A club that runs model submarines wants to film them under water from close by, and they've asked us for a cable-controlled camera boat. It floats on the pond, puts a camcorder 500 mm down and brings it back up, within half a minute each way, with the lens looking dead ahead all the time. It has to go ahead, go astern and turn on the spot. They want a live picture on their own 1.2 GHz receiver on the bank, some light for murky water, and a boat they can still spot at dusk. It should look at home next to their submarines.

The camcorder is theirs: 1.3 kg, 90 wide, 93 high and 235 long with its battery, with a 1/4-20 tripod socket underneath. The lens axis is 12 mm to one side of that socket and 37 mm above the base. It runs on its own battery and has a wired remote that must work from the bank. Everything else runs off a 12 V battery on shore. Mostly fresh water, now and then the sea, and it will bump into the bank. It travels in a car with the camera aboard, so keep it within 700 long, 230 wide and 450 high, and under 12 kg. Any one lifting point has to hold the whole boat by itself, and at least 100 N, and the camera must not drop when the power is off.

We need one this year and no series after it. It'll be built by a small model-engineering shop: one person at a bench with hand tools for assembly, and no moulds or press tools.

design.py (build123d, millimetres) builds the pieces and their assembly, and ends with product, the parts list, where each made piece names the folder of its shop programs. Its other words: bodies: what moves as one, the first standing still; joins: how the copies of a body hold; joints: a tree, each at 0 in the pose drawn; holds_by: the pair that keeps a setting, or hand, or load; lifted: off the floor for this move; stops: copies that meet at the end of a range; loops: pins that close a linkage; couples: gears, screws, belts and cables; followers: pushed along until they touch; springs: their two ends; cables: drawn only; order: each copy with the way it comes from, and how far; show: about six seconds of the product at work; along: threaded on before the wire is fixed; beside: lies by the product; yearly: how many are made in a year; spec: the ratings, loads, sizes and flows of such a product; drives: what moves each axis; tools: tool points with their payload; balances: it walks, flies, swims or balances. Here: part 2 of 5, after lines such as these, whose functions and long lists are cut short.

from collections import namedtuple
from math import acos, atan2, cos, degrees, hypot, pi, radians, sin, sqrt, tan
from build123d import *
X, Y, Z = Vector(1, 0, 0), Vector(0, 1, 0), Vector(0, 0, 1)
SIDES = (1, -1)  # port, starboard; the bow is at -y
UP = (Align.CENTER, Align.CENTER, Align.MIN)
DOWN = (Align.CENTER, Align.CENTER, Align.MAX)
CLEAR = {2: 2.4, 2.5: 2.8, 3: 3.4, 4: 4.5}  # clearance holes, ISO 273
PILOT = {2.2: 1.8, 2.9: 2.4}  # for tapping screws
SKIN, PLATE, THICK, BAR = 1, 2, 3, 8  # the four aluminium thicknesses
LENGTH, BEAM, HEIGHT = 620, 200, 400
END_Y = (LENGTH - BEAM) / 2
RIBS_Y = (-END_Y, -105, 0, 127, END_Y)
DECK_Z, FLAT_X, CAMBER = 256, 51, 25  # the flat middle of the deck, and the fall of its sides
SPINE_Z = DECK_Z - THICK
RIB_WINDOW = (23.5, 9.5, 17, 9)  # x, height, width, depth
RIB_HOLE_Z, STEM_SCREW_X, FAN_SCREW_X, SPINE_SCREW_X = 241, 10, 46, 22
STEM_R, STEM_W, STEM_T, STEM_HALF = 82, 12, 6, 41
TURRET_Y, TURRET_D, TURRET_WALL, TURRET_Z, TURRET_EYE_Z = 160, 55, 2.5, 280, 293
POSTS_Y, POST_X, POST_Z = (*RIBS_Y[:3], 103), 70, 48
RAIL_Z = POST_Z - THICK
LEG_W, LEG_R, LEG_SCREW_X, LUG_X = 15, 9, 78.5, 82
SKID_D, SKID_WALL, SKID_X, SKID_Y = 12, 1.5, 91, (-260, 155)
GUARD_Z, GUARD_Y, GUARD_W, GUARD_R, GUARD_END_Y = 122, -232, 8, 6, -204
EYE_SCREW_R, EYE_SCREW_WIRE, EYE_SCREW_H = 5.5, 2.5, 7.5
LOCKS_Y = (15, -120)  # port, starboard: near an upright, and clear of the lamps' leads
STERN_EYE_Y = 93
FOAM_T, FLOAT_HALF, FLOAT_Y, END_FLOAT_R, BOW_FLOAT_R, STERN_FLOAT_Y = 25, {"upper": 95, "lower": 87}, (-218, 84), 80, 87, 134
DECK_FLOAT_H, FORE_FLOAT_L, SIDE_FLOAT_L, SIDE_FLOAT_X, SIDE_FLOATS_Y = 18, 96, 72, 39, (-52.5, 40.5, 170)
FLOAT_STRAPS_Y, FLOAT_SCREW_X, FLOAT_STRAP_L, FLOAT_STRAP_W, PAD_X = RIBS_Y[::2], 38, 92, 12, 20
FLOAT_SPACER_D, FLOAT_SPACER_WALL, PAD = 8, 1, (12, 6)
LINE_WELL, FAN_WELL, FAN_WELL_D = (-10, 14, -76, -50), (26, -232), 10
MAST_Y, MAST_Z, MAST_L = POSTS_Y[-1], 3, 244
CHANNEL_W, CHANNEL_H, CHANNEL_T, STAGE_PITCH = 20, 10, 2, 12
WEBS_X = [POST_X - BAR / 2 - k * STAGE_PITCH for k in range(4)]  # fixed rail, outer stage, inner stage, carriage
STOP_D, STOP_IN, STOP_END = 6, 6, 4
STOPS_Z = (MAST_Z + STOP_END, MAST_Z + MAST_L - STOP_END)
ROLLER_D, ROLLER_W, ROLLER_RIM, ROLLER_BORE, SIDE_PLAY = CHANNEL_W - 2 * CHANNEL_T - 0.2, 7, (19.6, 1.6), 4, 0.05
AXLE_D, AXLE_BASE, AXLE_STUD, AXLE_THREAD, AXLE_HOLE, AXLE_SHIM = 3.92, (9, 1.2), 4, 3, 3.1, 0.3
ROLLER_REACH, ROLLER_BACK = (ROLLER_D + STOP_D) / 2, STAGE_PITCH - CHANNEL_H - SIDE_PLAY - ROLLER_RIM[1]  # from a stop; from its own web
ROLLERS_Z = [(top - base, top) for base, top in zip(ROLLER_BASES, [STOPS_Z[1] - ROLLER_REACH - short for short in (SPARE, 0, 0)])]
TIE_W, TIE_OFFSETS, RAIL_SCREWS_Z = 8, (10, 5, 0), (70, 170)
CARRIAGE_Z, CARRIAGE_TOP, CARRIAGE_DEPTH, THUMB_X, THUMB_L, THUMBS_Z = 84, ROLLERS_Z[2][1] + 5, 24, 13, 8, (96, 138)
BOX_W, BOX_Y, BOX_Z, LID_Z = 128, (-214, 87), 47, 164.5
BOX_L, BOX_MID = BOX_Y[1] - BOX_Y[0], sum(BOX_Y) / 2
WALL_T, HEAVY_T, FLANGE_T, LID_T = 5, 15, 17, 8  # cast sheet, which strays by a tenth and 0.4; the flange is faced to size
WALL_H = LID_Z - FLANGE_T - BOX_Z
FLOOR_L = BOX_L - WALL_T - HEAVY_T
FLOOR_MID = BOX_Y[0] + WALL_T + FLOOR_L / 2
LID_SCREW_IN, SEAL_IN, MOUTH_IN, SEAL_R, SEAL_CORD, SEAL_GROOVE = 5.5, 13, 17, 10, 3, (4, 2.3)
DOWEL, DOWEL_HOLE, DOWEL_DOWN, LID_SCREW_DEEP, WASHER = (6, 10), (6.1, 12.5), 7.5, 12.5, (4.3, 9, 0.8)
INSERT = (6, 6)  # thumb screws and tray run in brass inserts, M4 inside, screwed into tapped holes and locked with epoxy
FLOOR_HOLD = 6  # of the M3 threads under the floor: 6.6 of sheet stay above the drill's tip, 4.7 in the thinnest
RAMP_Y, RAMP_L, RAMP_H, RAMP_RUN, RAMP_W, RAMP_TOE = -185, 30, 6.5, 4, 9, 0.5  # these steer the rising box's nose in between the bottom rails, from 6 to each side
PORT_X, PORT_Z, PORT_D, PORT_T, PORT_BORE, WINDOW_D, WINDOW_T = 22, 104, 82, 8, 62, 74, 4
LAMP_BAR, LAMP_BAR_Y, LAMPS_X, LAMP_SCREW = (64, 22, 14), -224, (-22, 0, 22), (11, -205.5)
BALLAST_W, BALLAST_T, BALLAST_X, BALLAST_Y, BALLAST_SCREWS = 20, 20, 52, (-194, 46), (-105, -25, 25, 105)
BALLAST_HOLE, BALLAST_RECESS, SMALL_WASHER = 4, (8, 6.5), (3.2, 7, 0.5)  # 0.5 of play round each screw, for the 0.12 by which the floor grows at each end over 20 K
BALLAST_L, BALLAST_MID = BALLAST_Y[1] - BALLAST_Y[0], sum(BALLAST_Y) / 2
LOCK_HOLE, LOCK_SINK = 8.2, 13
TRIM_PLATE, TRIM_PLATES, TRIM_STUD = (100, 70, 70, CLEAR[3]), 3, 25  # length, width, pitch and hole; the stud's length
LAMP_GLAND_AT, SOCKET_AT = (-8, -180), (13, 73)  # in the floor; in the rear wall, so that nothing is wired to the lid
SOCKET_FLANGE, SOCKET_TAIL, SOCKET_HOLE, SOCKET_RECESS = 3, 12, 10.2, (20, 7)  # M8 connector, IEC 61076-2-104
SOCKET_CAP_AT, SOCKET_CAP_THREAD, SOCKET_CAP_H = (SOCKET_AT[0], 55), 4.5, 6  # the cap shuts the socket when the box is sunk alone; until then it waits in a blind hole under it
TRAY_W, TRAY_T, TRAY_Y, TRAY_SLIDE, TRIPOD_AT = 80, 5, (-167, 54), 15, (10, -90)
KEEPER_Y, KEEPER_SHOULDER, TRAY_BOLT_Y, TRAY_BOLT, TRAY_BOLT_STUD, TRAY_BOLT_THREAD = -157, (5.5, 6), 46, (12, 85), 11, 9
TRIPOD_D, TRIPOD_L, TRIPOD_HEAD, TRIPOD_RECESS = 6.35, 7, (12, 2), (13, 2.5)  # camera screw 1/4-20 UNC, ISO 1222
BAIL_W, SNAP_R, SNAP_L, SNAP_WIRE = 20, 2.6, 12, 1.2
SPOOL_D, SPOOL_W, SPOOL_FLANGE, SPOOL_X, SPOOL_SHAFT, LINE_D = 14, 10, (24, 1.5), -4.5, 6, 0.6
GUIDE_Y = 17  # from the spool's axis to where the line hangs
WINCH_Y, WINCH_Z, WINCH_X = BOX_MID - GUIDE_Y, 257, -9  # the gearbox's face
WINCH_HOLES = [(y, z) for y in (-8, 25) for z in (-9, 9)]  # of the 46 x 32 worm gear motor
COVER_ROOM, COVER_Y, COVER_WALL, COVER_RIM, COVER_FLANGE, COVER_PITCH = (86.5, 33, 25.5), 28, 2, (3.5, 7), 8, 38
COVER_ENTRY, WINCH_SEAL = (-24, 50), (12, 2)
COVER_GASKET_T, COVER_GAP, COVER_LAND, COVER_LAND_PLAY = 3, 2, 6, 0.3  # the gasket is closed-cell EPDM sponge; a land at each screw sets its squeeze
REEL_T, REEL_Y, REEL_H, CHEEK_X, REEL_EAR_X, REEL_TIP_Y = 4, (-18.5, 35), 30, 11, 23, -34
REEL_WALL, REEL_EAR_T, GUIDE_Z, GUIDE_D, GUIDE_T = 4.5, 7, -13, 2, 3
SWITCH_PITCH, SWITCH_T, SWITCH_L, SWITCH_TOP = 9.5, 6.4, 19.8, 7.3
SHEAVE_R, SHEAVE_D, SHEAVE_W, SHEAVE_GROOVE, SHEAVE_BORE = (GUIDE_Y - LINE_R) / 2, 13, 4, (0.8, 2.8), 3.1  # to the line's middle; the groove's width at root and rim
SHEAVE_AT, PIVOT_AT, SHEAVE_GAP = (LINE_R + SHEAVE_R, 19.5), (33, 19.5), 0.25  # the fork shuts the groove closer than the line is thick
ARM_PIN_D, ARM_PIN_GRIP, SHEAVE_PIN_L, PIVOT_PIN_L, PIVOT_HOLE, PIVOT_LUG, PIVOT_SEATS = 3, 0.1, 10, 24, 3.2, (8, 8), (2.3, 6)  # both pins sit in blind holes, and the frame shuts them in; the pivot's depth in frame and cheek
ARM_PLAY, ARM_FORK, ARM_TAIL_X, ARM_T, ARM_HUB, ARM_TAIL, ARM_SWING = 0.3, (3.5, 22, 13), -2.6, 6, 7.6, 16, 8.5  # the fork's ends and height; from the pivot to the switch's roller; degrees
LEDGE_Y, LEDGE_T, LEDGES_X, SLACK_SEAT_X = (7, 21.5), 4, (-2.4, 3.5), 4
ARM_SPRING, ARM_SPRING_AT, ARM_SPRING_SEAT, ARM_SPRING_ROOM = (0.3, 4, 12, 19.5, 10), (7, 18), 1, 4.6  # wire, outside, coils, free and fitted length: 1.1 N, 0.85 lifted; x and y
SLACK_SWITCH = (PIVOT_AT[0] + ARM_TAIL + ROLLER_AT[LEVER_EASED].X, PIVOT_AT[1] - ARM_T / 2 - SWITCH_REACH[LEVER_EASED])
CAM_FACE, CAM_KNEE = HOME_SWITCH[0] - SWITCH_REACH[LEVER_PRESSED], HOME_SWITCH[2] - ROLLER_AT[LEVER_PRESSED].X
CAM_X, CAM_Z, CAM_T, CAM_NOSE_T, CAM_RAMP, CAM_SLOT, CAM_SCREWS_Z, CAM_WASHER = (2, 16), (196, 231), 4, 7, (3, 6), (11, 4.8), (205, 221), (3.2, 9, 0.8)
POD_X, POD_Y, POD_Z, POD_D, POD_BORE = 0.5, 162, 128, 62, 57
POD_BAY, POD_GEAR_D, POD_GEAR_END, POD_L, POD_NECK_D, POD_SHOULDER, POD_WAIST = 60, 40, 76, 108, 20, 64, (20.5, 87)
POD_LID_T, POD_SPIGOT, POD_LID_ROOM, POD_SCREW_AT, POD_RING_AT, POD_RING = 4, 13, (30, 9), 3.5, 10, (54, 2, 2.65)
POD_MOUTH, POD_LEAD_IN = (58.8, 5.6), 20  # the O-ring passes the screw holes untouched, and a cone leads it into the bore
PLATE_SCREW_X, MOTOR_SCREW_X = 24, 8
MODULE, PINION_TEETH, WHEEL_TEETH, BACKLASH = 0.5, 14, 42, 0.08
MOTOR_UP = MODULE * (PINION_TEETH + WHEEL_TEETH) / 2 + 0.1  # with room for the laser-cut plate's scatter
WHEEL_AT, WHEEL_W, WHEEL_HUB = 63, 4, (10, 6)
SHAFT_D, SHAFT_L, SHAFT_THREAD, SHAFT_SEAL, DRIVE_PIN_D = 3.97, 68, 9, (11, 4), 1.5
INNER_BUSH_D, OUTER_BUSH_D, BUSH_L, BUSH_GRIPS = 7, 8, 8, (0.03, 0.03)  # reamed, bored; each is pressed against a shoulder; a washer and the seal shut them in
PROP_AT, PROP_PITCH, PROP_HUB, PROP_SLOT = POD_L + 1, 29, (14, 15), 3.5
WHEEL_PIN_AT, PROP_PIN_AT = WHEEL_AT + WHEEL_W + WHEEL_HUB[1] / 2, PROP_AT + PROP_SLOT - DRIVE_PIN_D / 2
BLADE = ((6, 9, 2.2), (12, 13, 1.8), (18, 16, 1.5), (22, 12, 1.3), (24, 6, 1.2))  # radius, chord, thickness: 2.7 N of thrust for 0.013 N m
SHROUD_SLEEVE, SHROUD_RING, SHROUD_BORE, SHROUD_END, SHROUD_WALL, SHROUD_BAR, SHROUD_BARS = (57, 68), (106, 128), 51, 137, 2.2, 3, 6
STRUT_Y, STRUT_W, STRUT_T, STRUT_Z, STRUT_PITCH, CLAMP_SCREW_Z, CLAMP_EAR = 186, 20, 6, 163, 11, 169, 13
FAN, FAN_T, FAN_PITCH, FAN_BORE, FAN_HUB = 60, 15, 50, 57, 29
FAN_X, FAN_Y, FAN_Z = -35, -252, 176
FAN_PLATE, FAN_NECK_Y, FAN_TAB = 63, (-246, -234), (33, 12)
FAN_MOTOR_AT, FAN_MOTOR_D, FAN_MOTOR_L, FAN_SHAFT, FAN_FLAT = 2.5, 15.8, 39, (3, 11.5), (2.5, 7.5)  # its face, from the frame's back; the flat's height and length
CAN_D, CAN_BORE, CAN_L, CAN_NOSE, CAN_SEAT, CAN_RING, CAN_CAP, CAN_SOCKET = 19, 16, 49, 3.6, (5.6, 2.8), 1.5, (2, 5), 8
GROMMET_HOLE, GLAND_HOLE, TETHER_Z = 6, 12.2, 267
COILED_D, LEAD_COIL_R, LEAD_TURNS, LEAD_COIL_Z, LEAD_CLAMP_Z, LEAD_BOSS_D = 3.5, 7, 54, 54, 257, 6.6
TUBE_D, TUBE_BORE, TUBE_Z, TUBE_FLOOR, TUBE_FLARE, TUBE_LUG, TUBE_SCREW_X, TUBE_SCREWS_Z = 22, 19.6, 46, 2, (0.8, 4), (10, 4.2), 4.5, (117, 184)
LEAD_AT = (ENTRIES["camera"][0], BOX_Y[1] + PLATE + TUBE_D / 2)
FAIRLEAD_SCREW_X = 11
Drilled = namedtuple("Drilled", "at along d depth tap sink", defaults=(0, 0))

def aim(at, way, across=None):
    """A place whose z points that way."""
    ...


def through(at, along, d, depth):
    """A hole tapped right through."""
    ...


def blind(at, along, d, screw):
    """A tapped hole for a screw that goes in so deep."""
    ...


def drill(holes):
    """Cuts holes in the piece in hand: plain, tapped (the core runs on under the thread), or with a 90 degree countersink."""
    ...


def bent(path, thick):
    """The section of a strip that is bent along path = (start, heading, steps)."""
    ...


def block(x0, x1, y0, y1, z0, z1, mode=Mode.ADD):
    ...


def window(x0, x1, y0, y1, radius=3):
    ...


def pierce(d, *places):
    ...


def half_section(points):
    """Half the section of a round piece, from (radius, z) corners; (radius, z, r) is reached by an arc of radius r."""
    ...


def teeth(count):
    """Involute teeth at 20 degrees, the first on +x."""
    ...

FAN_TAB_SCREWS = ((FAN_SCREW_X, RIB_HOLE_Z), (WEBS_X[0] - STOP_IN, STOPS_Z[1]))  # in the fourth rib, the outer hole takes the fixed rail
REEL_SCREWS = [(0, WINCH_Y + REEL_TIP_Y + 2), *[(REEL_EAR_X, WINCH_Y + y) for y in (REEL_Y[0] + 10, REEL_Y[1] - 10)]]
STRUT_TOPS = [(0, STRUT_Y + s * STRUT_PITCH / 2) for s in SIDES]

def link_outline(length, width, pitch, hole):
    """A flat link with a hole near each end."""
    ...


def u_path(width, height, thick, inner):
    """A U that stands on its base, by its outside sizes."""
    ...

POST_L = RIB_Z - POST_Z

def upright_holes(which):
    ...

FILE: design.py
def upright(which):
    with BuildPart() as bar:
        Box(BAR, BAR, POST_L, align=UP)
        drill(upright_holes(which))
    return bar.part


def make_front_upright():
    return upright("front")


def make_middle_upright():
    return upright("middle")


def make_rear_upright():
    return upright("rear")


BOTTOM_RAIL_HOLES = [*[through((LEG_SCREW_X - POST_X, y, THICK), -Z, 3, THICK) for y in (*POSTS_Y, STERN_EYE_Y)], *[through((0, y, THICK), -Z, 3, THICK) for y in LOCKS_Y],
                     *[Drilled((0, y, THICK), -Z, CLEAR[4], THICK) for y in POSTS_Y]]


def bottom_rail_outline():
    with BuildSketch() as outline:
        with Locations((0, (POSTS_Y[0] + POSTS_Y[-1]) / 2)):
            Rectangle(BAR, POSTS_Y[-1] - POSTS_Y[0])
        with Locations(*[((LUG_X - POST_X - BAR / 2) / 2, y) for y in (*POSTS_Y, STERN_EYE_Y + 2)]):
            RectangleRounded(LUG_X - POST_X + BAR / 2, LEG_W - 2, 1)
    return outline.sketch


def make_bottom_rail():
    with BuildPart() as rail:
        extrude(bottom_rail_outline(), THICK)
        drill(BOTTOM_RAIL_HOLES)
    return rail.part


LEG_START = POST_X + BAR / 2 + 0.2 - LEG_SCREW_X
LEG_PATH = ((LEG_START, PLATE / 2), 0, [SKID_X - LEG_R - LEG_SCREW_X - LEG_START, (-90, LEG_R), POST_Z + PLATE / 2 - LEG_R - SKID_D])
LEG_HOLES = [Drilled((0, 0, PLATE), -Z, CLEAR[3], PLATE)]


def make_leg():
    with BuildPart() as leg:
        extrude(Plane.XZ * bent(LEG_PATH, PLATE), LEG_W / 2, both=True)
        drill(LEG_HOLES)
    return leg.part


SKID_L = SKID_Y[1] - SKID_Y[0]


def make_skid():
    with BuildPart() as tube:
        Cylinder(SKID_D / 2, SKID_L, align=UP)
        Hole(SKID_D / 2 - SKID_WALL)
    return tube.part


GUARD_HALF = POST_X + BAR / 2 + PLATE
GUARD_PATH = u_path(2 * GUARD_HALF, GUARD_END_Y - GUARD_Y, PLATE, GUARD_R - PLATE / 2)
GUARD_HOLES = [Drilled((s * GUARD_HALF, POSTS_Y[0] - GUARD_Y, 0), -X * s, CLEAR[3], PLATE) for s in SIDES]


def make_guard():
    with BuildPart() as hoop:
        extrude(bent(GUARD_PATH, PLATE), GUARD_W / 2, both=True)
        drill(GUARD_HOLES)
    return hoop.part


# ======== Floats

def main_float_outline(layer):
    half = FLOAT_HALF[layer]
    with BuildSketch() as outline:
        with Locations((0, sum(FLOAT_Y) / 2)):
            RectangleRounded(2 * half, FLOAT_Y[1] - FLOAT_Y[0], 4)
        if layer == "upper":  # it runs on under the bow, inside the stem and round the fan's bracket
            with Locations((0, -END_Y)):
                Circle(BOW_FLOAT_R)
                Rectangle(2 * STEM_HALF + 2, BEAM, align=(Align.CENTER, Align.MAX), mode=Mode.SUBTRACT)
                Circle(END_FLOAT_R)
            with Locations((FAN_X + THICK / 2, FLOAT_Y[0] - 1.5)):
                Rectangle(THICK + 1, BEAM / 2, align=(Align.CENTER, Align.MAX), mode=Mode.SUBTRACT)
        with Locations(*[(s * half, y) for s in SIDES for y in (POSTS_Y[0] - BAR / 2 - 1, *POSTS_Y[:3])]):
            Rectangle(2 * (half - POST_X) + BAR + 1, BAR + 1, mode=Mode.SUBTRACT)
        window(*LINE_WELL)
    return outline.sketch


def stern_float_outline():
    with BuildSketch() as outline:
        Circle(END_FLOAT_R)
        Rectangle(2 * END_FLOAT_R, END_Y - STERN_FLOAT_Y, align=(Align.CENTER, Align.MAX))
        window(-24, 24, STERN_FLOAT_Y - END_Y - 10, TURRET_Y - 8 - END_Y)  # tether and outboard lead
        with Locations((0, STRUT_Y - END_Y)):
            Rectangle(20, STRUT_W + 2, mode=Mode.SUBTRACT)
    return outline.sketch


SPACER_HOLES = [Drilled((s * FLOAT_SCREW_X, y, FOAM_T), -Z, FLOAT_SPACER_D + 0.5, FOAM_T) for y in FLOAT_STRAPS_Y[:2] for s in SIDES]
FLOAT_HOLES = {"lower": SPACER_HOLES, "upper": [*SPACER_HOLES, Drilled((*FAN_WELL, FOAM_T), -Z, FAN_WELL_D, FOAM_T)],
               "stern": [Drilled((s * FLOAT_SCREW_X, 0, FOAM_T), -Z, FLOAT_SPACER_D + 0.5, FOAM_T) for s in SIDES]}


def main_float(layer):
    with BuildPart() as foam:
        extrude(main_float_outline(layer), FOAM_T)
        drill(FLOAT_HOLES[layer])
    return foam.part


def make_upper_float():
    return main_float("upper")


def make_lower_float():
    return main_float("lower")


def make_stern_float():
    with BuildPart() as foam:
        extrude(stern_float_outline(), FOAM_T)
        drill(FLOAT_HOLES["stern"])
    return foam.part


DECK_FLOAT_EDGE = [(FLOAT_HALF["upper"], 0), (FLOAT_HALF["upper"], 1), (FLOAT_HALF["upper"] - (DECK_FLOAT_H - 1) / tan(radians(CAMBER)), DECK_FLOAT_H)]
DECK_FLOATS = {"fore": ([*DECK_FLOAT_EDGE, *[(-x, z) for x, z in DECK_FLOAT_EDGE[::-1]]], FORE_FLOAT_L),
               "side": ([*DECK_FLOAT_EDGE, (SIDE_FLOAT_X, DECK_FLOAT_H), (SIDE_FLOAT_X, 0)], SIDE_FLOAT_L)}  # section and length
FORE_FLOAT_HOLES = [Drilled((RIB_WINDOW[0], s * FORE_FLOAT_L / 2, RIB_WINDOW[1]), -Y * s, FAN_WELL_D, FORE_FLOAT_L / 2 + 4) for s in SIDES]  # for the fan's lead


def deck_float(which, holes=()):
    corners, length = DECK_FLOATS[which]
    with BuildPart() as foam:
        with BuildSketch(Plane.XZ):
            Polygon(*corners, align=None)
        extrude(amount=length / 2, both=True)
        drill(holes)
    return foam.part


def make_fore_float():  # fills the first bay under the deck
    return deck_float("fore", FORE_FLOAT_HOLES)


def make_side_float():
    return deck_float("side")


def make_float_spacer():  # the straps' screws clamp through it, not through the foam
    with BuildPart() as tube:
        Cylinder(FLOAT_SPACER_D / 2, 2 * FOAM_T, align=UP)
        Hole(FLOAT_SPACER_D / 2 - FLOAT_SPACER_WALL)
    return tube.part


FLOAT_STRAP = (FLOAT_STRAP_L, FLOAT_STRAP_W, 2 * FLOAT_SCREW_X, CLEAR[4])


def make_float_strap():
    with BuildPart() as strap:
        extrude(link_outline(*FLOAT_STRAP), PLATE)
    return strap.part


# ======== Telescopic rails

def channel_holes(stage):
    d, heights = (AXLE_HOLE, ROLLERS_Z[stage - 1]) if stage else (CLEAR[3], RAIL_SCREWS_Z)
    return [*[Drilled((0, 0, z - MAST_Z), Y, d, CHANNEL_T) for z in heights], *[Drilled((CHANNEL_W / 2, STOP_IN, z - MAST_Z), -X, CLEAR[3], CHANNEL_W) for z in STOPS_Z]]


def channel(stage):
    with BuildPart() as rail:
        with BuildSketch():
            Rectangle(CHANNEL_W, CHANNEL_H, align=(Align.CENTER, Align.MIN))
            with Locations((0, CHANNEL_T)):
                Rectangle(CHANNEL_W - 2 * CHANNEL_T, CHANNEL_H, align=(Align.CENTER, Align.MIN), mode=Mode.SUBTRACT)
        extrude(amount=MAST_L)
        drill(channel_holes(stage))
    return rail.part


def make_channel():
    return channel(0)


def make_outer_channel():
    return channel(1)


def make_inner_channel():
    return channel(2)


ROLLER_RECESS = (AXLE_BASE[0] + 1, AXLE_SHIM + AXLE_BASE[1] - ROLLER_BACK)  # its floor bears on the axle's base
ROLLER_PROFILE = [(ROLLER_RIM[0] / 2, 0), (ROLLER_RIM[0] / 2, ROLLER_RIM[1]), (ROLLER_D / 2, ROLLER_RIM[1]), (ROLLER_D / 2, ROLLER_W - 0.5), (ROLLER_D / 2 - 0.5, ROLLER_W)]


def make_roller():  # its rim runs on the tips of the channel's flanges
    with BuildPart() as roller:
        revolve(half_section([(0, 0), *ROLLER_PROFILE, (0, ROLLER_W)]), Axis.Z)
        drill([Drilled((0, 0, 0), Z, ROLLER_BORE, ROLLER_W), Drilled((0, 0, 0), Z, *ROLLER_RECESS)])
    return roller.part


AXLE_L = ROLLER_BACK + ROLLER_W - AXLE_SHIM
AXLE_BACK = [(1.2, -AXLE_STUD), (1.5, 0.3 - AXLE_STUD), (1.5, 0), (AXLE_BASE[0] / 2, 0)]
AXLE_FRONT = [(AXLE_BASE[0] / 2, AXLE_BASE[1]), (AXLE_D / 2, AXLE_BASE[1]), (AXLE_D / 2, AXLE_L - 0.4), (AXLE_D / 2 - 0.4, AXLE_L)]


def make_roller_axle():  # with an M3 stud
    with BuildPart() as axle:
        revolve(half_section([(0, -AXLE_STUD), *AXLE_BACK, *AXLE_FRONT, (0, AXLE_L)]), Axis.Z)
    return axle.part


TIES = [(2 * (x - STOP_IN) + TIE_W, TIE_W, 2 * (x - STOP_IN), CLEAR[3]) for x in WEBS_X[:3]]


def tie_outline(stage):
    with BuildSketch() as outline:
        add(link_outline(*TIES[stage]))
        if stage == 2:  # for the fairlead; the lower tie is the same piece
            pierce(CLEAR[2], *[(LEAD_AT[0] + s * FAIRLEAD_SCREW_X, 0) for s in SIDES])
    return outline.sketch


def tie(stage):
    with BuildPart() as bar:
        extrude(tie_outline(stage), PLATE)
    return bar.part


def make_fixed_tie():
    return tie(0)


def make_outer_tie():
    return tie(1)


def make_inner_tie():
    return tie(2)


CARRIAGE_PATH, CARRIAGE_L = u_path(2 * WEBS_X[3], CARRIAGE_DEPTH, PLATE, PLATE), CARRIAGE_TOP - CARRIAGE_Z
THUMBS = [(THUMB_X, z) for z in THUMBS_Z]
TUBE_SCREWS, CAM_SCREWS = [(TUBE_SCREW_X, z) for z in TUBE_SCREWS_Z], [(sum(CAM_X) / 2, z) for z in CAM_SCREWS_Z]
CARRIAGE_HOLES = [Drilled((x, 0, z - CARRIAGE_Z), Y, CLEAR[3], PLATE, sink=6.8) for x, z in TUBE_SCREWS + CAM_SCREWS]


def make_carriage():
    with BuildPart() as carriage:
        extrude(bent(CARRIAGE_PATH, PLATE), CARRIAGE_L, dir=Z)
        drill([Drilled((x, 0, z - CARRIAGE_Z), Y, CLEAR[4], PLATE) for x, z in THUMBS])
        drill([Drilled((WEBS_X[3], MAST_Y - BOX_Y[1], z - CARRIAGE_Z), -X, AXLE_HOLE, 2 * WEBS_X[3]) for z in ROLLERS_Z[2]])
        drill(CARRIAGE_HOLES)
    return carriage.part


def make_home_cam():  # the origin lies on the carriage's web, at the knee's height
    low, high = (z - CAM_KNEE for z in CAM_Z)
    with BuildPart() as cam:
        with BuildSketch(Plane.XZ):
            with Locations((sum(CAM_X) / 2, (low + high) / 2)):
                RectangleRounded(CAM_X[1] - CAM_X[0], high - low, 1)
            with Locations(*[(x, z - CAM_KNEE) for x, z in CAM_SCREWS]):
                RectangleRounded(CAM_SLOT[1], CAM_SLOT[0], 1.5, mode=Mode.SUBTRACT)
        extrude(amount=CAM_T, dir=Y)
        with BuildSketch(Plane.XZ):
            Polygon((CAM_X[0], high - 1), (CAM_FACE, high - 1), (CAM_FACE, 0), (CAM_FACE - CAM_RAMP[0], CAM_RAMP[1]), (CAM_X[0], CAM_RAMP[1]), align=None)
        extrude(amount=CAM_NOSE_T, dir=Y)
    return cam.part


TUBE_L = CARRIAGE_TOP - TUBE_Z


def make_lead_tube():  # the lead's tail passes its floor, where a cable tie takes the coil's pull; water drains by four holes
    inner, outer, tail = TUBE_BORE / 2, TUBE_D / 2, COILED_D / 2 + 0.25
    with BuildPart() as tube:
        for x, z in TUBE_SCREWS:
            block(0, x - LEAD_AT[0] + TUBE_LUG[0] / 2, -outer, TUBE_LUG[1] - outer, z - TUBE_Z - TUBE_LUG[0] / 2, z - TUBE_Z + TUBE_LUG[0] / 2)
        Cylinder(outer - 0.5, TUBE_L, align=UP, mode=Mode.SUBTRACT)
        revolve(half_section([(tail, 0), (outer, 0), (outer, TUBE_L), (inner + TUBE_FLARE[0], TUBE_L), (inner, TUBE_L - TUBE_FLARE[1]), (inner, TUBE_FLOOR), (tail, TUBE_FLOOR)]), Axis.Z)
        with PolarLocations(LEAD_COIL_R, 4):
            Cylinder(2, TUBE_FLOOR, align=UP, mode=Mode.SUBTRACT)
        drill([Drilled((x - LEAD_AT[0], -outer, z - TUBE_Z), Y, CLEAR[3], TUBE_LUG[1]) for x, z in TUBE_SCREWS])
    return tube.part


FAIRLEAD_R = MAST_Y + CHANNEL_W / 2 - LEAD_AT[1]  # its back lies on the tie


def make_fairlead():  # its bore is rounded, so that the coil's turns slide over it
    half, throat = TIE_W / 2, TUBE_BORE / 2
    with BuildPart() as ring:
        Cylinder(FAIRLEAD_R, TIE_W)
        block(-FAIRLEAD_SCREW_X - 2.5, FAIRLEAD_SCREW_X + 2.5, 0, FAIRLEAD_R, -half, half)
        revolve(half_section([(0, -half), (throat + 2, -half), (throat + 2, half, 5), (0, half)]), Axis.Z, mode=Mode.SUBTRACT)
        drill([Drilled((s * FAIRLEAD_SCREW_X, FAIRLEAD_R, 0), -Y, PILOT[2.2], 5.5) for s in SIDES])
    return ring.part


# ======== Camera box: each panel lies flat, with its origin in the middle

WALL_MID = BOX_Z + WALL_H / 2
LID_SCREWS = [*[(s * (BOX_W / 2 - LID_SCREW_IN), k * (BOX_L / 2 - LID_SCREW_IN) / 3) for k in range(-3, 4) for s in SIDES], *[(0, s * (BOX_L / 2 - LID_SCREW_IN)) for s in SIDES]]
BALLAST_BOLTS = [(s * BALLAST_X, BALLAST_MID + y) for s in SIDES for y in BALLAST_SCREWS]
LAMP_SCREWS = [(s * LAMP_SCREW[0], LAMP_SCREW[1]) for s in SIDES]
TRIM_STUDS = [(0, BOX_MID + s * TRIM_PLATE[2] / 2) for s in SIDES]
TRAY_FIXINGS = [(0, KEEPER_Y), (0, TRAY_BOLT_Y)]
FLOOR_HOLES = [*[blind((x, y - FLOOR_MID, 0), Z, 3, FLOOR_HOLD) for x, y in BALLAST_BOLTS + TRIM_STUDS + LAMP_SCREWS],
               *[blind((x, y - FLOOR_MID, HEAVY_T), -Z, *INSERT) for x, y in TRAY_FIXINGS], through((LAMP_GLAND_AT[0], LAMP_GLAND_AT[1] - FLOOR_MID, HEAVY_T), -Z, 12, HEAVY_T)]
REAR_WALL_HOLES = [*[blind((x, z - WALL_MID, 0), Z, *INSERT) for x, z in THUMBS], Drilled((SOCKET_AT[0], SOCKET_AT[1] - WALL_MID, 0), Z, SOCKET_HOLE, HEAVY_T),
                   blind((SOCKET_CAP_AT[0], SOCKET_CAP_AT[1] - WALL_MID, 0), Z, 8, SOCKET_CAP_THREAD)]
DOWEL_WAYS = [X * (x / abs(x)) if x else Y * (y / abs(y)) for x, y in LID_SCREWS]  # outward
BOX_FLANGE_HOLES = [Drilled((*at, FLANGE_T), -Z, CLEAR[4], LID_SCREW_DEEP) for at in LID_SCREWS]
DOWEL_HOLES = [Drilled(Vector(*at, FLANGE_T - DOWEL_DOWN) + way * LID_SCREW_IN, -way, *DOWEL_HOLE) for at, way in zip(LID_SCREWS, DOWEL_WAYS)]
LID_HOLES = [*[Drilled((*at, LID_T), -Z, CLEAR[4], LID_T) for at in LID_SCREWS], Drilled((0, 0, LID_T), -Z, CLEAR[4], 4)]  # the last is room for the tip of the bail's eye


def make_box_floor():
    with BuildPart() as floor:
        Box(BOX_W - 2 * WALL_T, FLOOR_L, HEAVY_T, align=UP)
        drill(FLOOR_HOLES)
    return floor.part


def make_box_side():
    with BuildPart() as wall:
        Box(BOX_L - WALL_T, WALL_H, WALL_T, align=UP)
    return wall.part


def make_box_front():
    with BuildPart() as wall:
        Box(BOX_W, WALL_H, WALL_T, align=UP)
        with Locations((PORT_X, PORT_Z - WALL_MID)):
            Hole(PORT_BORE / 2)
    return wall.part


def make_box_rear():
    with BuildPart() as wall:
        Box(BOX_W - 2 * WALL_T, WALL_H, HEAVY_T, align=UP)
        drill([*REAR_WALL_HOLES, Drilled((SOCKET_AT[0], SOCKET_AT[1] - WALL_MID, HEAVY_T), -Z, *SOCKET_RECESS)])
    return wall.part


def inset(by):
    """Sizes of a rounded rectangle so far inside the box's outline."""
    return BOX_W - 2 * by, BOX_L - 2 * by, SEAL_R + SEAL_IN - by


def make_box_flange():
    with BuildPart() as flange:
        with BuildSketch():
            Rectangle(BOX_W, BOX_L)
            RectangleRounded(*inset(MOUTH_IN), mode=Mode.SUBTRACT)
        extrude(amount=FLANGE_T)
        with BuildSketch(Plane.XY.offset(FLANGE_T)):
            RectangleRounded(*inset(SEAL_IN - SEAL_GROOVE[0] / 2))
            RectangleRounded(*inset(SEAL_IN + SEAL_GROOVE[0] / 2), mode=Mode.SUBTRACT)
        extrude(amount=-SEAL_GROOVE[1], mode=Mode.SUBTRACT)
        drill(BOX_FLANGE_HOLES + DOWEL_HOLES)
    return flange.part


def make_box_lid():
    with BuildPart() as lid:
        Box(BOX_W, BOX_L, LID_T, align=UP)
        drill(LID_HOLES)
    return lid.part


RAMP_SECTION = [(RAMP_TOE, 0), (RAMP_TOE, RAMP_TOE), (-RAMP_RUN, RAMP_H), (-RAMP_W, RAMP_H), (-RAMP_W, 0)]


def make_lid_ramp():  # its toe stands out over the lid's edge, so that the lid's corner passes clear
    with BuildPart() as ramp:
        with BuildSketch(Plane.XZ):
            Polygon(*RAMP_SECTION, align=None)
        extrude(amount=RAMP_L / 2, both=True)
    return ramp.part


def make_port_ring():
    with BuildPart() as ring:
        Cylinder(PORT_D / 2, PORT_T, align=UP)
        with Locations((0, 0, PORT_T)):
            CounterBoreHole(PORT_BORE / 2, WINDOW_D / 2 + 0.1, WINDOW_T)
    return ring.part


def make_window():
    with BuildPart() as pane:
        Cylinder(WINDOW_D / 2, WINDOW_T, align=UP)
    return pane.part


LAMP_BAR_MID = LAMP_BAR_Y + LAMP_BAR[1] / 2
LAMP_BAR_HOLES = [*[through((x, -LAMP_BAR[1] / 2, 0), Y, 8, LAMP_BAR[1]) for x in LAMPS_X],
                  *[Drilled((x, y - LAMP_BAR_MID, LAMP_BAR[2] / 2), -Z, CLEAR[3], LAMP_BAR[2]) for x, y in LAMP_SCREWS]]


def make_lamp_bar():
    with BuildPart() as bar:
        Box(*LAMP_BAR)
        drill(LAMP_BAR_HOLES)
    return bar.part


LOCK_Z = RAIL_Z - EYE_SCREW_H
BALLAST_RECESSES = [Drilled((0, y, -BALLAST_T / 2), Z, *BALLAST_RECESS) for y in BALLAST_SCREWS]
BALLAST_HOLES = [*[Drilled((0, y, -BALLAST_T / 2), Z, BALLAST_HOLE, BALLAST_T) for y in BALLAST_SCREWS],
                 *[Drilled((s * BALLAST_W / 2, y - BALLAST_MID, LOCK_Z - BOX_Z + BALLAST_T / 2), -X * s, LOCK_HOLE, BALLAST_W, sink=LOCK_SINK) for s, y in zip(SIDES, LOCKS_Y)]]


def make_ballast():
    with BuildPart() as bar:
        Box(BALLAST_W, BALLAST_L, BALLAST_T)
        drill(BALLAST_HOLES + BALLAST_RECESSES)
    return bar.part


def make_trim_plate():
    with BuildPart() as plate:
        extrude(link_outline(*TRIM_PLATE), PLATE)
    return plate.part


def tray_outline():
    with BuildSketch() as outline:
        with Locations((0, sum(TRAY_Y) / 2)):
            RectangleRounded(TRAY_W, TRAY_Y[1] - TRAY_Y[0], 5)
        with Locations((0, TRAY_Y[0])):  # a flared fork for the keeper
            SlotCenterToCenter(2 * (KEEPER_Y - TRAY_Y[0]), KEEPER_SHOULDER[0] + 0.5, rotation=90, mode=Mode.SUBTRACT)
            RegularPolygon(KEEPER_Y - TRAY_Y[0], 4, mode=Mode.SUBTRACT)
        pierce(CLEAR[4], TRAY_FIXINGS[1])
        pierce(6.6, TRIPOD_AT)
    return outline.sketch


def make_camera_tray():  # it is set down on the floor, slid forward under the keeper, and held by one bolt
    with BuildPart() as tray:
        extrude(tray_outline(), TRAY_T)
        drill([Drilled((*TRIPOD_AT, 0), Z, *TRIPOD_RECESS)])
    return tray.part


TRAY_BOLT_PROFILE = [(1.6, -TRAY_BOLT_STUD), (2, 0.4 - TRAY_BOLT_STUD), (2, 0), (TRAY_BOLT[0] / 2, 0), (TRAY_BOLT[0] / 2, TRAY_BOLT[1] - 1), (TRAY_BOLT[0] / 2 - 1, TRAY_BOLT[1])]


def make_tray_bolt():  # with an M4 stud; it reaches up to the box's mouth, where fingers turn it
    with BuildPart() as bolt:
        revolve(half_section([(0, -TRAY_BOLT_STUD), *TRAY_BOLT_PROFILE, (0, TRAY_BOLT[1])]), Axis.Z)
    return bolt.part


BAIL = (BOX_W, BAIL_W, BOX_W - 2 * LID_SCREW_IN, CLEAR[4])
BAIL_HOLES = [through((0, 0, THICK), -Z, 3, THICK)]


def make_bail():
    with BuildPart() as bail:
        extrude(link_outline(*BAIL), THICK)
        drill(BAIL_HOLES)
    return bail.part


# ======== Winch: origins lie on the spool's axis, at x = 0

CHEEK_SCREWS_Y = (REEL_Y[0] + REEL_WALL / 2, REEL_Y[1] - REEL_WALL / 2)
CHEEK_SCREWS = [(y, z) for y in CHEEK_SCREWS_Y for z in (-9, 9)]
SLACK_HOLES = [(SLACK_SWITCH[0] + s * SWITCH_PITCH / 2, SLACK_SWITCH[1]) for s in SIDES]
LEDGE_Z, ARM_X = REEL_H / 2, (WINCH_X + REEL_T + ARM_PLAY, CHEEK_X - ARM_PLAY)
COVER_SCREWS = [(COVER_Y + k * COVER_PITCH, s * (COVER_ROOM[1] + COVER_RIM[1]) / 2) for k in (-1, 0, 1) for s in SIDES]
COVER_FACE, COVER_BACK = WINCH_X - COVER_GAP, WINCH_X - COVER_ROOM[2] - COVER_WALL


def cover_outline(along, across, radius):
    """The gear motor's room, and so much more on each side."""
    with BuildSketch() as outline:
        with Locations((COVER_Y, 0)):
            RectangleRounded(COVER_ROOM[0] + 2 * along, COVER_ROOM[1] + 2 * across, radius)
    return outline.sketch


def cover_lands(play):
    """From each screw out to the rim, and so much more all round."""
    with BuildSketch() as lands:
        with Locations(*[(y, z + z / abs(z) * COVER_RIM[1] / 4) for y, z in COVER_SCREWS]):
            Rectangle(COVER_LAND + 2 * play, COVER_RIM[1] / 2 + 2 * play)
    return lands.sketch


def make_winch_cover():
    with BuildPart() as cover:
        extrude(Plane.YZ.offset(COVER_FACE) * cover_outline(COVER_WALL, COVER_WALL, 4), COVER_FACE - COVER_BACK, dir=-X)
        fillet(cover.edges().group_by(Axis.X)[0], 2.5)
        extrude(Plane.YZ.offset(COVER_FACE) * cover_outline(*COVER_RIM, 3), COVER_FLANGE, dir=-X)
        extrude(Plane.YZ.offset(WINCH_X) * cover_outline(0, 0, 2), COVER_ROOM[2], dir=-X, mode=Mode.SUBTRACT)
        extrude(Plane.YZ.offset(COVER_FACE) * cover_lands(0), COVER_GAP, dir=X)
        drill([Drilled((COVER_FACE, *at), X, CLEAR[2], COVER_GAP) for at in COVER_SCREWS])
        drill([Drilled((COVER_FACE, *at), -X, PILOT[2.2], COVER_FLANGE) for at in COVER_SCREWS])
        drill([Drilled((*COVER_ENTRY, COVER_ROOM[1] / 2), Z, GROMMET_HOLE, COVER_WALL)])
    return cover.part


def winch_gasket_outline():
    with BuildSketch() as outline:
        add(cover_outline(*COVER_RIM, 3))
        add(cover_outline(0, 0, 2), mode=Mode.SUBTRACT)
        add(cover_lands(COVER_LAND_PLAY), mode=Mode.SUBTRACT)
        pierce(CLEAR[2], *COVER_SCREWS)
    return outline.sketch


def make_winch_gasket():
    with BuildPart() as gasket:
        extrude(winch_gasket_outline(), COVER_GASKET_T)
    return gasket.part

def make_reel_frame():  # the gear motor's screws are bedded in sealant
    inner, deck = WINCH_X + REEL_T, DECK_Z - WINCH_Z
    with BuildPart() as frame:
        extrude(Plane.YZ.offset(WINCH_X) * cover_outline(*COVER_RIM, 3), REEL_T, dir=X)
        for y in CHEEK_SCREWS_Y:
            block(inner, CHEEK_X, y - REEL_WALL / 2, y + REEL_WALL / 2, -REEL_H / 2, REEL_H / 2)
        block(-6, 6, REEL_TIP_Y - 3, REEL_Y[0], deck, deck + REEL_EAR_T)  # ear
        block(inner, LEDGES_X[0], *LEDGE_Y, LEDGE_Z - LEDGE_T, LEDGE_Z)  # ledge of the slack arm
        drill([Drilled((inner, 0, 0), -X, SPOOL_SHAFT + 1, REEL_T), Drilled((WINCH_X, 0, 0), X, WINCH_SEAL[0] + 0.1, WORM_GEAR_MOTOR_BOSS_H + WINCH_SEAL[1])])
        drill([*[Drilled((inner, *at), -X, CLEAR[3], REEL_T, sink=6.8) for at in WINCH_HOLES], *[Drilled((inner, *at), -X, CLEAR[2], REEL_T) for at in COVER_SCREWS]])
        drill([Drilled((0, REEL_SCREWS[0][1] - WINCH_Y, deck), Z, CLEAR[3], REEL_EAR_T)])
        drill([*[Drilled((CHEEK_X, *at), -X, PILOT[2.2], 8) for at in CHEEK_SCREWS], Drilled((inner, *PIVOT_AT), -X, PIVOT_HOLE, PIVOT_SEATS[0])])
    return frame.part


def make_reel_cheek():  # its bush is bonded while it sits on the spool, so that the two line up
    outer, deck, (switch_y, switch_z), stop = CHEEK_X + REEL_T, DECK_Z - WINCH_Z, SLACK_SWITCH, ARM_TAIL + 1
    with BuildPart() as cheek:
        block(CHEEK_X, outer, *REEL_Y, -REEL_H / 2, REEL_H / 2)
        for x, y in REEL_SCREWS[1:]:
            block(outer, x + 5, y - WINCH_Y - 4.5, y - WINCH_Y + 4.5, deck, deck + REEL_EAR_T)
            drill([Drilled((x, y - WINCH_Y, deck), Z, CLEAR[3], REEL_EAR_T)])
        block(LEDGES_X[1], CHEEK_X, *LEDGE_Y, LEDGE_Z - LEDGE_T, LEDGE_Z)  # ledge of the slack arm, with its spring's seat
        drill([Drilled((*ARM_SPRING_AT, LEDGE_Z), -Z, ARM_SPRING_ROOM, ARM_SPRING_SEAT)])
        with BuildSketch(Plane.YZ.offset(CHEEK_X)):  # lug of its pivot
            with Locations((PIVOT_AT[0], (PIVOT_AT[1] + LEDGE_Z) / 2 + 1)):
                RectangleRounded(PIVOT_LUG[0], PIVOT_AT[1] - LEDGE_Z + 6, 2)
        extrude(amount=PIVOT_LUG[1])
        block(CHEEK_X, outer, REEL_Y[1], REEL_Y[1] + 7, switch_z - 4, switch_z + 4)
        block(SLACK_SEAT_X, CHEEK_X, REEL_Y[1] + 0.5, switch_y + SWITCH_L / 2, switch_z - 4, switch_z + 4)  # seat of the slack switch
        block(SLACK_SEAT_X + 1, CHEEK_X, PIVOT_AT[0] + stop - 4, PIVOT_AT[0] + stop, switch_z, PIVOT_AT[1] - ARM_T / 2 / cos(radians(ARM_SWING)) - stop * tan(radians(ARM_SWING)))  # stop of the arm's tail
        block(-3, CHEEK_X, GUIDE_Y - 3, GUIDE_Y + 3, GUIDE_Z - GUIDE_T / 2, GUIDE_Z + GUIDE_T / 2)  # the line's guide
        drill([Drilled((0, GUIDE_Y, GUIDE_Z + end * GUIDE_T / 2), -Z * end, GUIDE_D, GUIDE_T / 2, sink=3.5) for end in SIDES])
        drill([Drilled((SLACK_SEAT_X, *at), X, PILOT[2.2], CHEEK_X - SLACK_SEAT_X) for at in SLACK_HOLES])
        drill([Drilled((CHEEK_X, 0, 0), X, 10.2, REEL_T), *[Drilled((CHEEK_X, *at), X, CLEAR[2], REEL_T) for at in CHEEK_SCREWS]])
        drill([Drilled((CHEEK_X, *PIVOT_AT), X, ARM_PIN_D - ARM_PIN_GRIP, PIVOT_SEATS[1])])
    return cheek.part


ARM_PIVOT = Drilled((ARM_X[1], *PIVOT_AT), -X, PIVOT_HOLE, ARM_X[1] - ARM_TAIL_X)


def make_slack_arm():
    fore, aft, high = ARM_FORK
    with BuildPart() as arm:
        block(*ARM_X, fore, aft, LEDGE_Z, LEDGE_Z + high)
        fillet(arm.edges().filter_by(Axis.X).group_by(Axis.Z)[-1], 3)
        block(ARM_TAIL_X, ARM_X[1], aft, PIVOT_AT[0] + ARM_TAIL + 3, PIVOT_AT[1] - ARM_T / 2, PIVOT_AT[1] + ARM_T / 2)
        with Locations(aim((ARM_TAIL_X, *PIVOT_AT), X)):
            Cylinder(ARM_HUB / 2, ARM_X[1] - ARM_TAIL_X, align=UP)
        with BuildSketch(Plane.YZ):  # the sheave's pocket, open below
            with Locations((SHEAVE_AT[0], SHEAVE_AT[1] - high / 2)):
                SlotCenterToCenter(high, SHEAVE_D + 2 * SHEAVE_GAP, rotation=90)
        extrude(amount=SHEAVE_W / 2 + SHEAVE_GAP, both=True, mode=Mode.SUBTRACT)
        drill([Drilled((*ARM_SPRING_AT, LEDGE_Z), Z, ARM_SPRING_ROOM, ARM_SPRING[4] - ARM_SPRING_SEAT), Drilled((ARM_X[0], *SHEAVE_AT), X, ARM_PIN_D - ARM_PIN_GRIP, SHEAVE_PIN_L), ARM_PIVOT])
    return arm.part


SHEAVE_ROOT = SHEAVE_R - LINE_D / 2
SHEAVE_FLANK = [(SHEAVE_ROOT, SHEAVE_GROOVE[0] / 2), (SHEAVE_D / 2, SHEAVE_GROOVE[1] / 2), (SHEAVE_D / 2, SHEAVE_W / 2), (SHEAVE_BORE / 2, SHEAVE_W / 2)]


def make_sheave():
    with BuildPart() as sheave:
        revolve(half_section([*SHEAVE_FLANK, *[(r, -z) for r, z in SHEAVE_FLANK[::-1]]]), Axis.Z)
    return sheave.part


def make_arm_spring():
    wire, outside, _, _, fitted = ARM_SPRING
    with BuildPart() as spring:
        Cylinder(outside / 2, fitted, align=UP)
        Hole(outside / 2 - wire)
    return spring.part


SPOOL_BODY, SPOOL_L, SPOOL_SOCKET, SPOOL_SCREW, JOURNAL_D = SPOOL_W + 2 * SPOOL_FLANGE[1], 22, 10.5, 4, 5.96
SPOOL_PROFILE = [(SPOOL_FLANGE[0] / 2, 0), (SPOOL_FLANGE[0] / 2, SPOOL_FLANGE[1]), (SPOOL_D / 2, SPOOL_FLANGE[1]), (SPOOL_D / 2, SPOOL_BODY - SPOOL_FLANGE[1]),
                 (SPOOL_FLANGE[0] / 2, SPOOL_BODY - SPOOL_FLANGE[1]), (SPOOL_FLANGE[0] / 2, SPOOL_BODY), (JOURNAL_D / 2, SPOOL_BODY), (JOURNAL_D / 2, SPOOL_L - 0.5), (JOURNAL_D / 2 - 0.5, SPOOL_L)]
SPOOL_HOLES = [through((SPOOL_D / 2, 0, SPOOL_BODY / 2), -X, 3, SPOOL_D / 2 - 2), Drilled((0, SPOOL_D / 2 + 2, SPOOL_BODY), -Z, 1, SPOOL_FLANGE[1])]


def make_spool():  # the line is knotted through the outer flange, where the knot clears the bush
    with BuildPart() as spool:
        revolve(half_section([(0, 0), *SPOOL_PROFILE, (0, SPOOL_L)]), Axis.Z)
        drill([Drilled((0, 0, 0), Z, SPOOL_SHAFT + 0.02, SPOOL_SOCKET), *SPOOL_HOLES])
    return spool.part


# ======== Outboard: z runs aft along the shaft from the pod's mouth

POD_BELLY_R = ((POD_WAIST[1] - POD_SHOULDER) ** 2 + (POD_D / 2 - POD_WAIST[0]) ** 2) / (POD_D - 2 * POD_WAIST[0])
POD_OUTSIDE = [(POD_D / 2, 0), (POD_D / 2, POD_SHOULDER), (*POD_WAIST, -POD_BELLY_R), (POD_NECK_D / 2, POD_L - 2, 40), (POD_NECK_D / 2, POD_L - 1), (POD_NECK_D / 2 - 1, POD_L)]
BUSH_SEATS = (INNER_BUSH_D - BUSH_GRIPS[0], OUTER_BUSH_D - BUSH_GRIPS[1])
POD_NECK = [(SHAFT_SEAL[0] / 2 + 0.4, POD_L), (SHAFT_SEAL[0] / 2, POD_L - 0.7), (SHAFT_SEAL[0] / 2, POD_L - SHAFT_SEAL[1] - 0.2), (BUSH_SEATS[1] / 2, POD_L - SHAFT_SEAL[1] - 0.2)]
BUSH_SHOULDER = POD_NECK[-1][1] - BUSH_L
POD_INSIDE = [(POD_GEAR_D / 2, POD_GEAR_END), (POD_GEAR_D / 2, POD_BAY), (POD_BORE / 2, POD_BAY), (POD_BORE / 2, POD_MOUTH[1] + (POD_MOUTH[0] - POD_BORE) / 2 / tan(radians(POD_LEAD_IN))),
              (POD_MOUTH[0] / 2, POD_MOUTH[1]), (POD_MOUTH[0] / 2, 0.3), (POD_MOUTH[0] / 2 + 0.3, 0)]
POD_LID_WAYS = [X.rotate(Axis.Z, a) for a in (30, 150, 270)]
POD_HOLES = [*[blind((s * PLATE_SCREW_X, 0, POD_BAY), Z, 3, 6) for s in SIDES], *[Drilled(way * POD_D / 2 + Z * POD_SCREW_AT, -way, CLEAR[3], 2) for way in POD_LID_WAYS],
             *[blind(way * POD_D / 2 + Z * POD_SHOULDER, -way, 3, 6) for way in POD_LID_WAYS]]


def make_pod():
    with BuildPart() as pod:
        revolve(half_section([*POD_OUTSIDE, *POD_NECK, (BUSH_SEATS[1] / 2, BUSH_SHOULDER), (BUSH_SEATS[0] / 2, BUSH_SHOULDER), (BUSH_SEATS[0] / 2, POD_GEAR_END), *POD_INSIDE]), Axis.Z)
        drill(POD_HOLES)
    return pod.part


POD_SPIGOT_R, POD_STEP_R, POD_GROOVE_R = POD_BORE / 2 - 0.08, POD_MOUTH[0] / 2 - 0.08, POD_RING[0] / 2
POD_LID_OUTSIDE = [(POD_D / 2 - 2, -POD_LID_T), (POD_D / 2, 2 - POD_LID_T), (POD_D / 2, 0), (POD_STEP_R, 0), (POD_STEP_R, POD_MOUTH[1]),
                   (POD_SPIGOT_R, POD_MOUTH[1] + POD_STEP_R - POD_SPIGOT_R), (POD_SPIGOT_R, POD_SPIGOT - 0.5), (POD_SPIGOT_R - 0.5, POD_SPIGOT)]
POD_LID_HOLES = [through((0, 0, -POD_LID_T), Z, 12, POD_LID_T + POD_SPIGOT - POD_LID_ROOM[1]), *[blind(way * POD_STEP_R + Z * POD_SCREW_AT, -way, 3, 8.5) for way in POD_LID_WAYS]]


def make_pod_lid():
    with BuildPart() as lid:
        revolve(half_section([(0, -POD_LID_T), *POD_LID_OUTSIDE, (0, POD_SPIGOT)]), Axis.Z)
        with BuildSketch(Plane.XZ):
            with Locations((POD_GROOVE_R, POD_RING_AT)):
                Rectangle(POD_RING[1], POD_RING[2], align=(Align.MIN, Align.CENTER))
        revolve(axis=Axis.Z, mode=Mode.SUBTRACT)
        drill([Drilled((0, 0, POD_SPIGOT), -Z, *POD_LID_ROOM), *POD_LID_HOLES])
    return lid.part


def motor_plate_outline():
    with BuildSketch() as outline:
        Circle(POD_BORE / 2 - 0.1)
        pierce(10.1, (0, MOTOR_UP))  # centres the boss of a 385 motor
        pierce(CLEAR[2.5], *[(s * MOTOR_SCREW_X, MOTOR_UP) for s in SIDES])
        pierce(CLEAR[3], *[(s * PLATE_SCREW_X, 0) for s in SIDES])
    return outline.sketch


def make_motor_plate():
    with BuildPart() as plate:
        extrude(motor_plate_outline(), PLATE)
    return plate.part


WHEEL_L, WHEEL_BORE = WHEEL_W + WHEEL_HUB[1], 4
WHEEL_HOLES = [Drilled((WHEEL_HUB[0] / 2, 0, WHEEL_PIN_AT - WHEEL_AT), -X, DRIVE_PIN_D, WHEEL_HUB[0])]


def make_gear_wheel():
    with BuildPart() as wheel:
        extrude(teeth(WHEEL_TEETH), WHEEL_W, dir=Z)
        Cylinder(WHEEL_HUB[0] / 2, WHEEL_L, align=UP)
        Hole(WHEEL_BORE / 2)
        drill(WHEEL_HOLES)
    return wheel.part


SHAFT_PROFILE = [(0, 0), (SHAFT_D / 2 - 0.4, 0), (SHAFT_D / 2, 0.4), (SHAFT_D / 2, SHAFT_L - 0.5), (SHAFT_D / 2 - 0.5, SHAFT_L), (0, SHAFT_L)]
SHAFT_HOLES = [Drilled((SHAFT_D / 2, 0, at - WHEEL_AT), -X, DRIVE_PIN_D, SHAFT_D) for at in (WHEEL_PIN_AT, PROP_PIN_AT)]


def make_propeller_shaft():  # M4 at its aft end
    with BuildPart() as shaft:
        revolve(half_section(SHAFT_PROFILE), Axis.Z)
        drill(SHAFT_HOLES)
    return shaft.part


def blade(rows, pitch, z):
    """A twisted blade along +x through rows of (radius, chord, thickness)."""
    with BuildPart() as vane:
        for r, chord, thick in rows:
            with BuildSketch(Plane.YZ.offset(r)):
                with Locations((0, z)):
                    SlotOverall(chord, thick, rotation=degrees(atan2(pitch, 2 * pi * r)))
        loft()
    return vane.part


def make_propeller():
    one = blade(BLADE, PROP_PITCH, PROP_HUB[1] / 2 + 1)
    with BuildPart() as propeller:
        Cylinder(PROP_HUB[0] / 2, PROP_HUB[1], align=UP)
        chamfer(propeller.edges().sort_by(Axis.Z)[-1], 1.5)
        with PolarLocations(0, 3, 30):
            add(one)
        Hole(2.1)
        Box(11, DRIVE_PIN_D + 0.2, PROP_SLOT, align=UP, mode=Mode.SUBTRACT)
    return propeller.part


SHROUD_R = POD_D / 2 + 0.15


def make_shroud():  # a ring round the propeller, with bars ahead of it and behind it that keep the tether out
    ring = SHROUD_BORE / 2
    with BuildPart(mode=Mode.PRIVATE) as bar:
        with BuildSketch(Plane.XZ):
            Polygon((SHROUD_R + 0.1, SHROUD_SLEEVE[1] - 2), (SHROUD_R + SHROUD_WALL - 0.1, SHROUD_SLEEVE[1] - 2), (ring + SHROUD_WALL - 0.1, SHROUD_RING[0] + 2), (ring + 0.1, SHROUD_RING[0] + 2), align=None)
            Polygon((ring + SHROUD_WALL - 0.1, SHROUD_RING[1] - SHROUD_BAR), (ring + SHROUD_WALL - 0.1, SHROUD_RING[1]), (SHROUD_BAR, SHROUD_END - 0.5), (SHROUD_BAR, SHROUD_END - 0.5 - SHROUD_BAR), align=None)
        extrude(amount=SHROUD_BAR / 2, both=True)
    with BuildPart() as shroud:
        with BuildSketch(Plane.XZ):
            for r, (z0, z1) in ((SHROUD_R, SHROUD_SLEEVE), (ring, SHROUD_RING)):
                with Locations((r, z0)):
                    Rectangle(SHROUD_WALL, z1 - z0, align=Align.MIN)
        revolve(axis=Axis.Z)
        with Locations((0, 0, SHROUD_END)):
            Cylinder(SHROUD_BAR + 2, SHROUD_BAR + 1.5, align=DOWN)
        with PolarLocations(0, SHROUD_BARS):
            add(bar.part)
        drill([Drilled(way * (SHROUD_R - 0.1) + Z * POD_SHOULDER, way, CLEAR[3], SHROUD_WALL + 0.1) for way in POD_LID_WAYS])
    return shroud.part


STRUT_L = SPINE_Z - STRUT_Z
STRUT_HOLES = [*[blind((0, y - STRUT_Y, STRUT_L), -Z, 3, 7) for _, y in STRUT_TOPS], *[Drilled((STRUT_T / 2, y - STRUT_Y, CLAMP_SCREW_Z - STRUT_Z), -X, CLEAR[3], STRUT_T) for _, y in STRUT_TOPS]]


def make_strut():
    with BuildPart() as strut:
        Box(STRUT_T, STRUT_W, STRUT_L, align=UP)
        drill(STRUT_HOLES)
    return strut.part


# One ear lies on the strut; the other stands off it, so that the screws draw the band tight.
CLAMP_OPEN, CLAMP_KNEE, CLAMP_R, CLAMP_EAR_X = 12, 1.5 * SKIN, (POD_D + SKIN) / 2, STRUT_T / 2 + POD_X + SKIN / 2
CLAMP_FLAT = (CLAMP_R * sin(radians(CLAMP_OPEN)) - CLAMP_KNEE * (1 - sin(radians(CLAMP_OPEN))) - CLAMP_EAR_X) / cos(radians(CLAMP_OPEN))
CLAMP_TOP = (CLAMP_R + CLAMP_KNEE) * cos(radians(CLAMP_OPEN)) + CLAMP_FLAT * sin(radians(CLAMP_OPEN)) + CLAMP_EAR
CLAMP_SIDE = [CLAMP_EAR, (CLAMP_OPEN - 90, CLAMP_KNEE), CLAMP_FLAT]
CLAMP_PATH = ((-CLAMP_EAR_X, CLAMP_TOP), -90, [*CLAMP_SIDE, (360 - 2 * CLAMP_OPEN, CLAMP_R), *CLAMP_SIDE[::-1]])


def make_band_clamp():
    with BuildPart() as band:
        extrude(Plane.XZ * bent(CLAMP_PATH, SKIN), STRUT_W / 2, both=True)
        drill([Drilled((STRUT_T, y - STRUT_Y, CLAMP_SCREW_Z - POD_Z), -X, CLEAR[3], 2 * STRUT_T) for _, y in STRUT_TOPS])
    return band.part


# ======== Turning thruster

FAN_HOLES = [(a * FAN_PITCH / 2, b * FAN_PITCH / 2) for a in SIDES for b in SIDES]
FAN_RIB = RIBS_Y[0] - BAR / 2 - FAN_Y  # the rib's face, from the fan's axis
FAN_TAB_Z = RIB_HOLE_Z - FAN_Z
FAN_BEND_AT = FAN_RIB - 2 * THICK
FAN_TAB_PATH = ((THICK / 2, FAN_BEND_AT - 4), 90, [4, (90, 1.5 * THICK), FAN_TAB[0] - 2 * THICK + 1])


def fan_plate_outline():
    top, low = FAN_TAB_Z + FAN_TAB[1] / 2, FAN_TAB_Z - FAN_TAB[1] / 2
    with BuildSketch() as outline:
        RectangleRounded(FAN_PLATE, FAN_PLATE, 3)
        Polygon((FAN_NECK_Y[0] - FAN_Y, 0), (FAN_PLATE / 2, 0), (FAN_PLATE / 2, low), (FAN_BEND_AT, low), (FAN_BEND_AT, top), (FAN_NECK_Y[1] - FAN_Y, top), (FAN_NECK_Y[0] - FAN_Y, FAN_PLATE / 2), align=None)
        pierce(FAN_BORE, (0, 0))
        pierce(CLEAR[4], *FAN_HOLES)
    return outline.sketch


def make_fan_bracket():
    with BuildPart() as bracket:
        extrude(Plane.YZ * fan_plate_outline(), THICK, dir=X)
        extrude(Plane.XY.offset(FAN_TAB_Z) * bent(FAN_TAB_PATH, THICK), FAN_TAB[1] / 2, both=True)
        drill([Drilled((-x - FAN_X, FAN_RIB, z - FAN_Z), -Y, CLEAR[3], THICK) for x, z in FAN_TAB_SCREWS])
    return bracket.part


def make_fan_frame():
    with BuildPart() as frame:
        with BuildSketch():
            RectangleRounded(FAN, FAN, 4)
            pierce(FAN_BORE, (0, 0))
            pierce(4.3, *FAN_HOLES)
        extrude(amount=FAN_T)
        with PolarLocations(FAN / 4, 3, 90):  # struts
            Box(FAN / 2 - 1, 4, FAN_MOTOR_AT, align=UP)
        with Locations((0, 0, FAN_MOTOR_AT)):  # socket of the can
            Cylinder(CAN_D / 2 + 2, CAN_SOCKET + FAN_MOTOR_AT, align=DOWN)
            Cylinder(CAN_D / 2 + 0.1, CAN_SOCKET + FAN_MOTOR_AT, align=DOWN, mode=Mode.SUBTRACT)
    return frame.part


def make_fan_rotor():
    one = blade(((13.2, 9, 1.4), (20, 13, 1.2), (26.5, 15, 1)), 85, 8.7)
    top, boss, d = FAN_T - 0.5, FAN_MOTOR_AT + FAN_SHAFT[1] - FAN_FLAT[1] + 0.2, FAN_SHAFT[0] + 0.1
    with BuildPart() as rotor:
        with Locations((0, 0, FAN_MOTOR_AT + 0.5)):
            Cylinder(FAN_HUB / 2, top - FAN_MOTOR_AT - 0.5, align=UP)
        with PolarLocations(0, 7):
            add(one)
        Cylinder(FAN_HUB / 2 - 1.5, top - 2, align=UP, mode=Mode.SUBTRACT)
        with Locations((0, 0, boss)):
            Cylinder(4, top - boss, align=UP)
        with BuildSketch():  # a bore with a flat
            Circle(d / 2)
            with Locations((FAN_FLAT[0] - FAN_SHAFT[0] / 2 + 0.05, 0)):
                Rectangle(d, d, align=(Align.MIN, Align.CENTER), mode=Mode.SUBTRACT)
        extrude(amount=top, mode=Mode.SUBTRACT)
    return rotor.part


CAN_OUTSIDE = [(CAN_D / 2, -CAN_L), (CAN_D / 2, CAN_NOSE - 0.5), (CAN_D / 2 - 0.5, CAN_NOSE)]
CAN_BORES = [(CAN_BORE, 0), CAN_SEAT, (FAN_SHAFT[0] + 0.2, CAN_NOSE)]  # for motor, O-ring and shaft, and where each ends


def make_fan_can():  # the origin is the motor's face; a greased O-ring runs on the shaft
    with BuildPart() as can:
        revolve(half_section([(0, -CAN_L), *CAN_OUTSIDE, (0, CAN_NOSE)]), Axis.Z)
        drill([Drilled((0, 0, -CAN_L), Z, d, CAN_L + end) for d, end in CAN_BORES])
    return can.part


def make_fan_cap():  # bonded, and the lead is potted in it
    spigot = CAN_BORE / 2 - 0.1
    with BuildPart() as cap:
        revolve(half_section([(0, -CAN_CAP[0]), (CAN_D / 2, -CAN_CAP[0]), (CAN_D / 2, 0), (spigot, 0), (spigot, CAN_CAP[1] - 0.5), (spigot - 0.5, CAN_CAP[1]), (0, CAN_CAP[1])]), Axis.Z)
        Hole(CLEAR[3] / 2)
    return cap.part
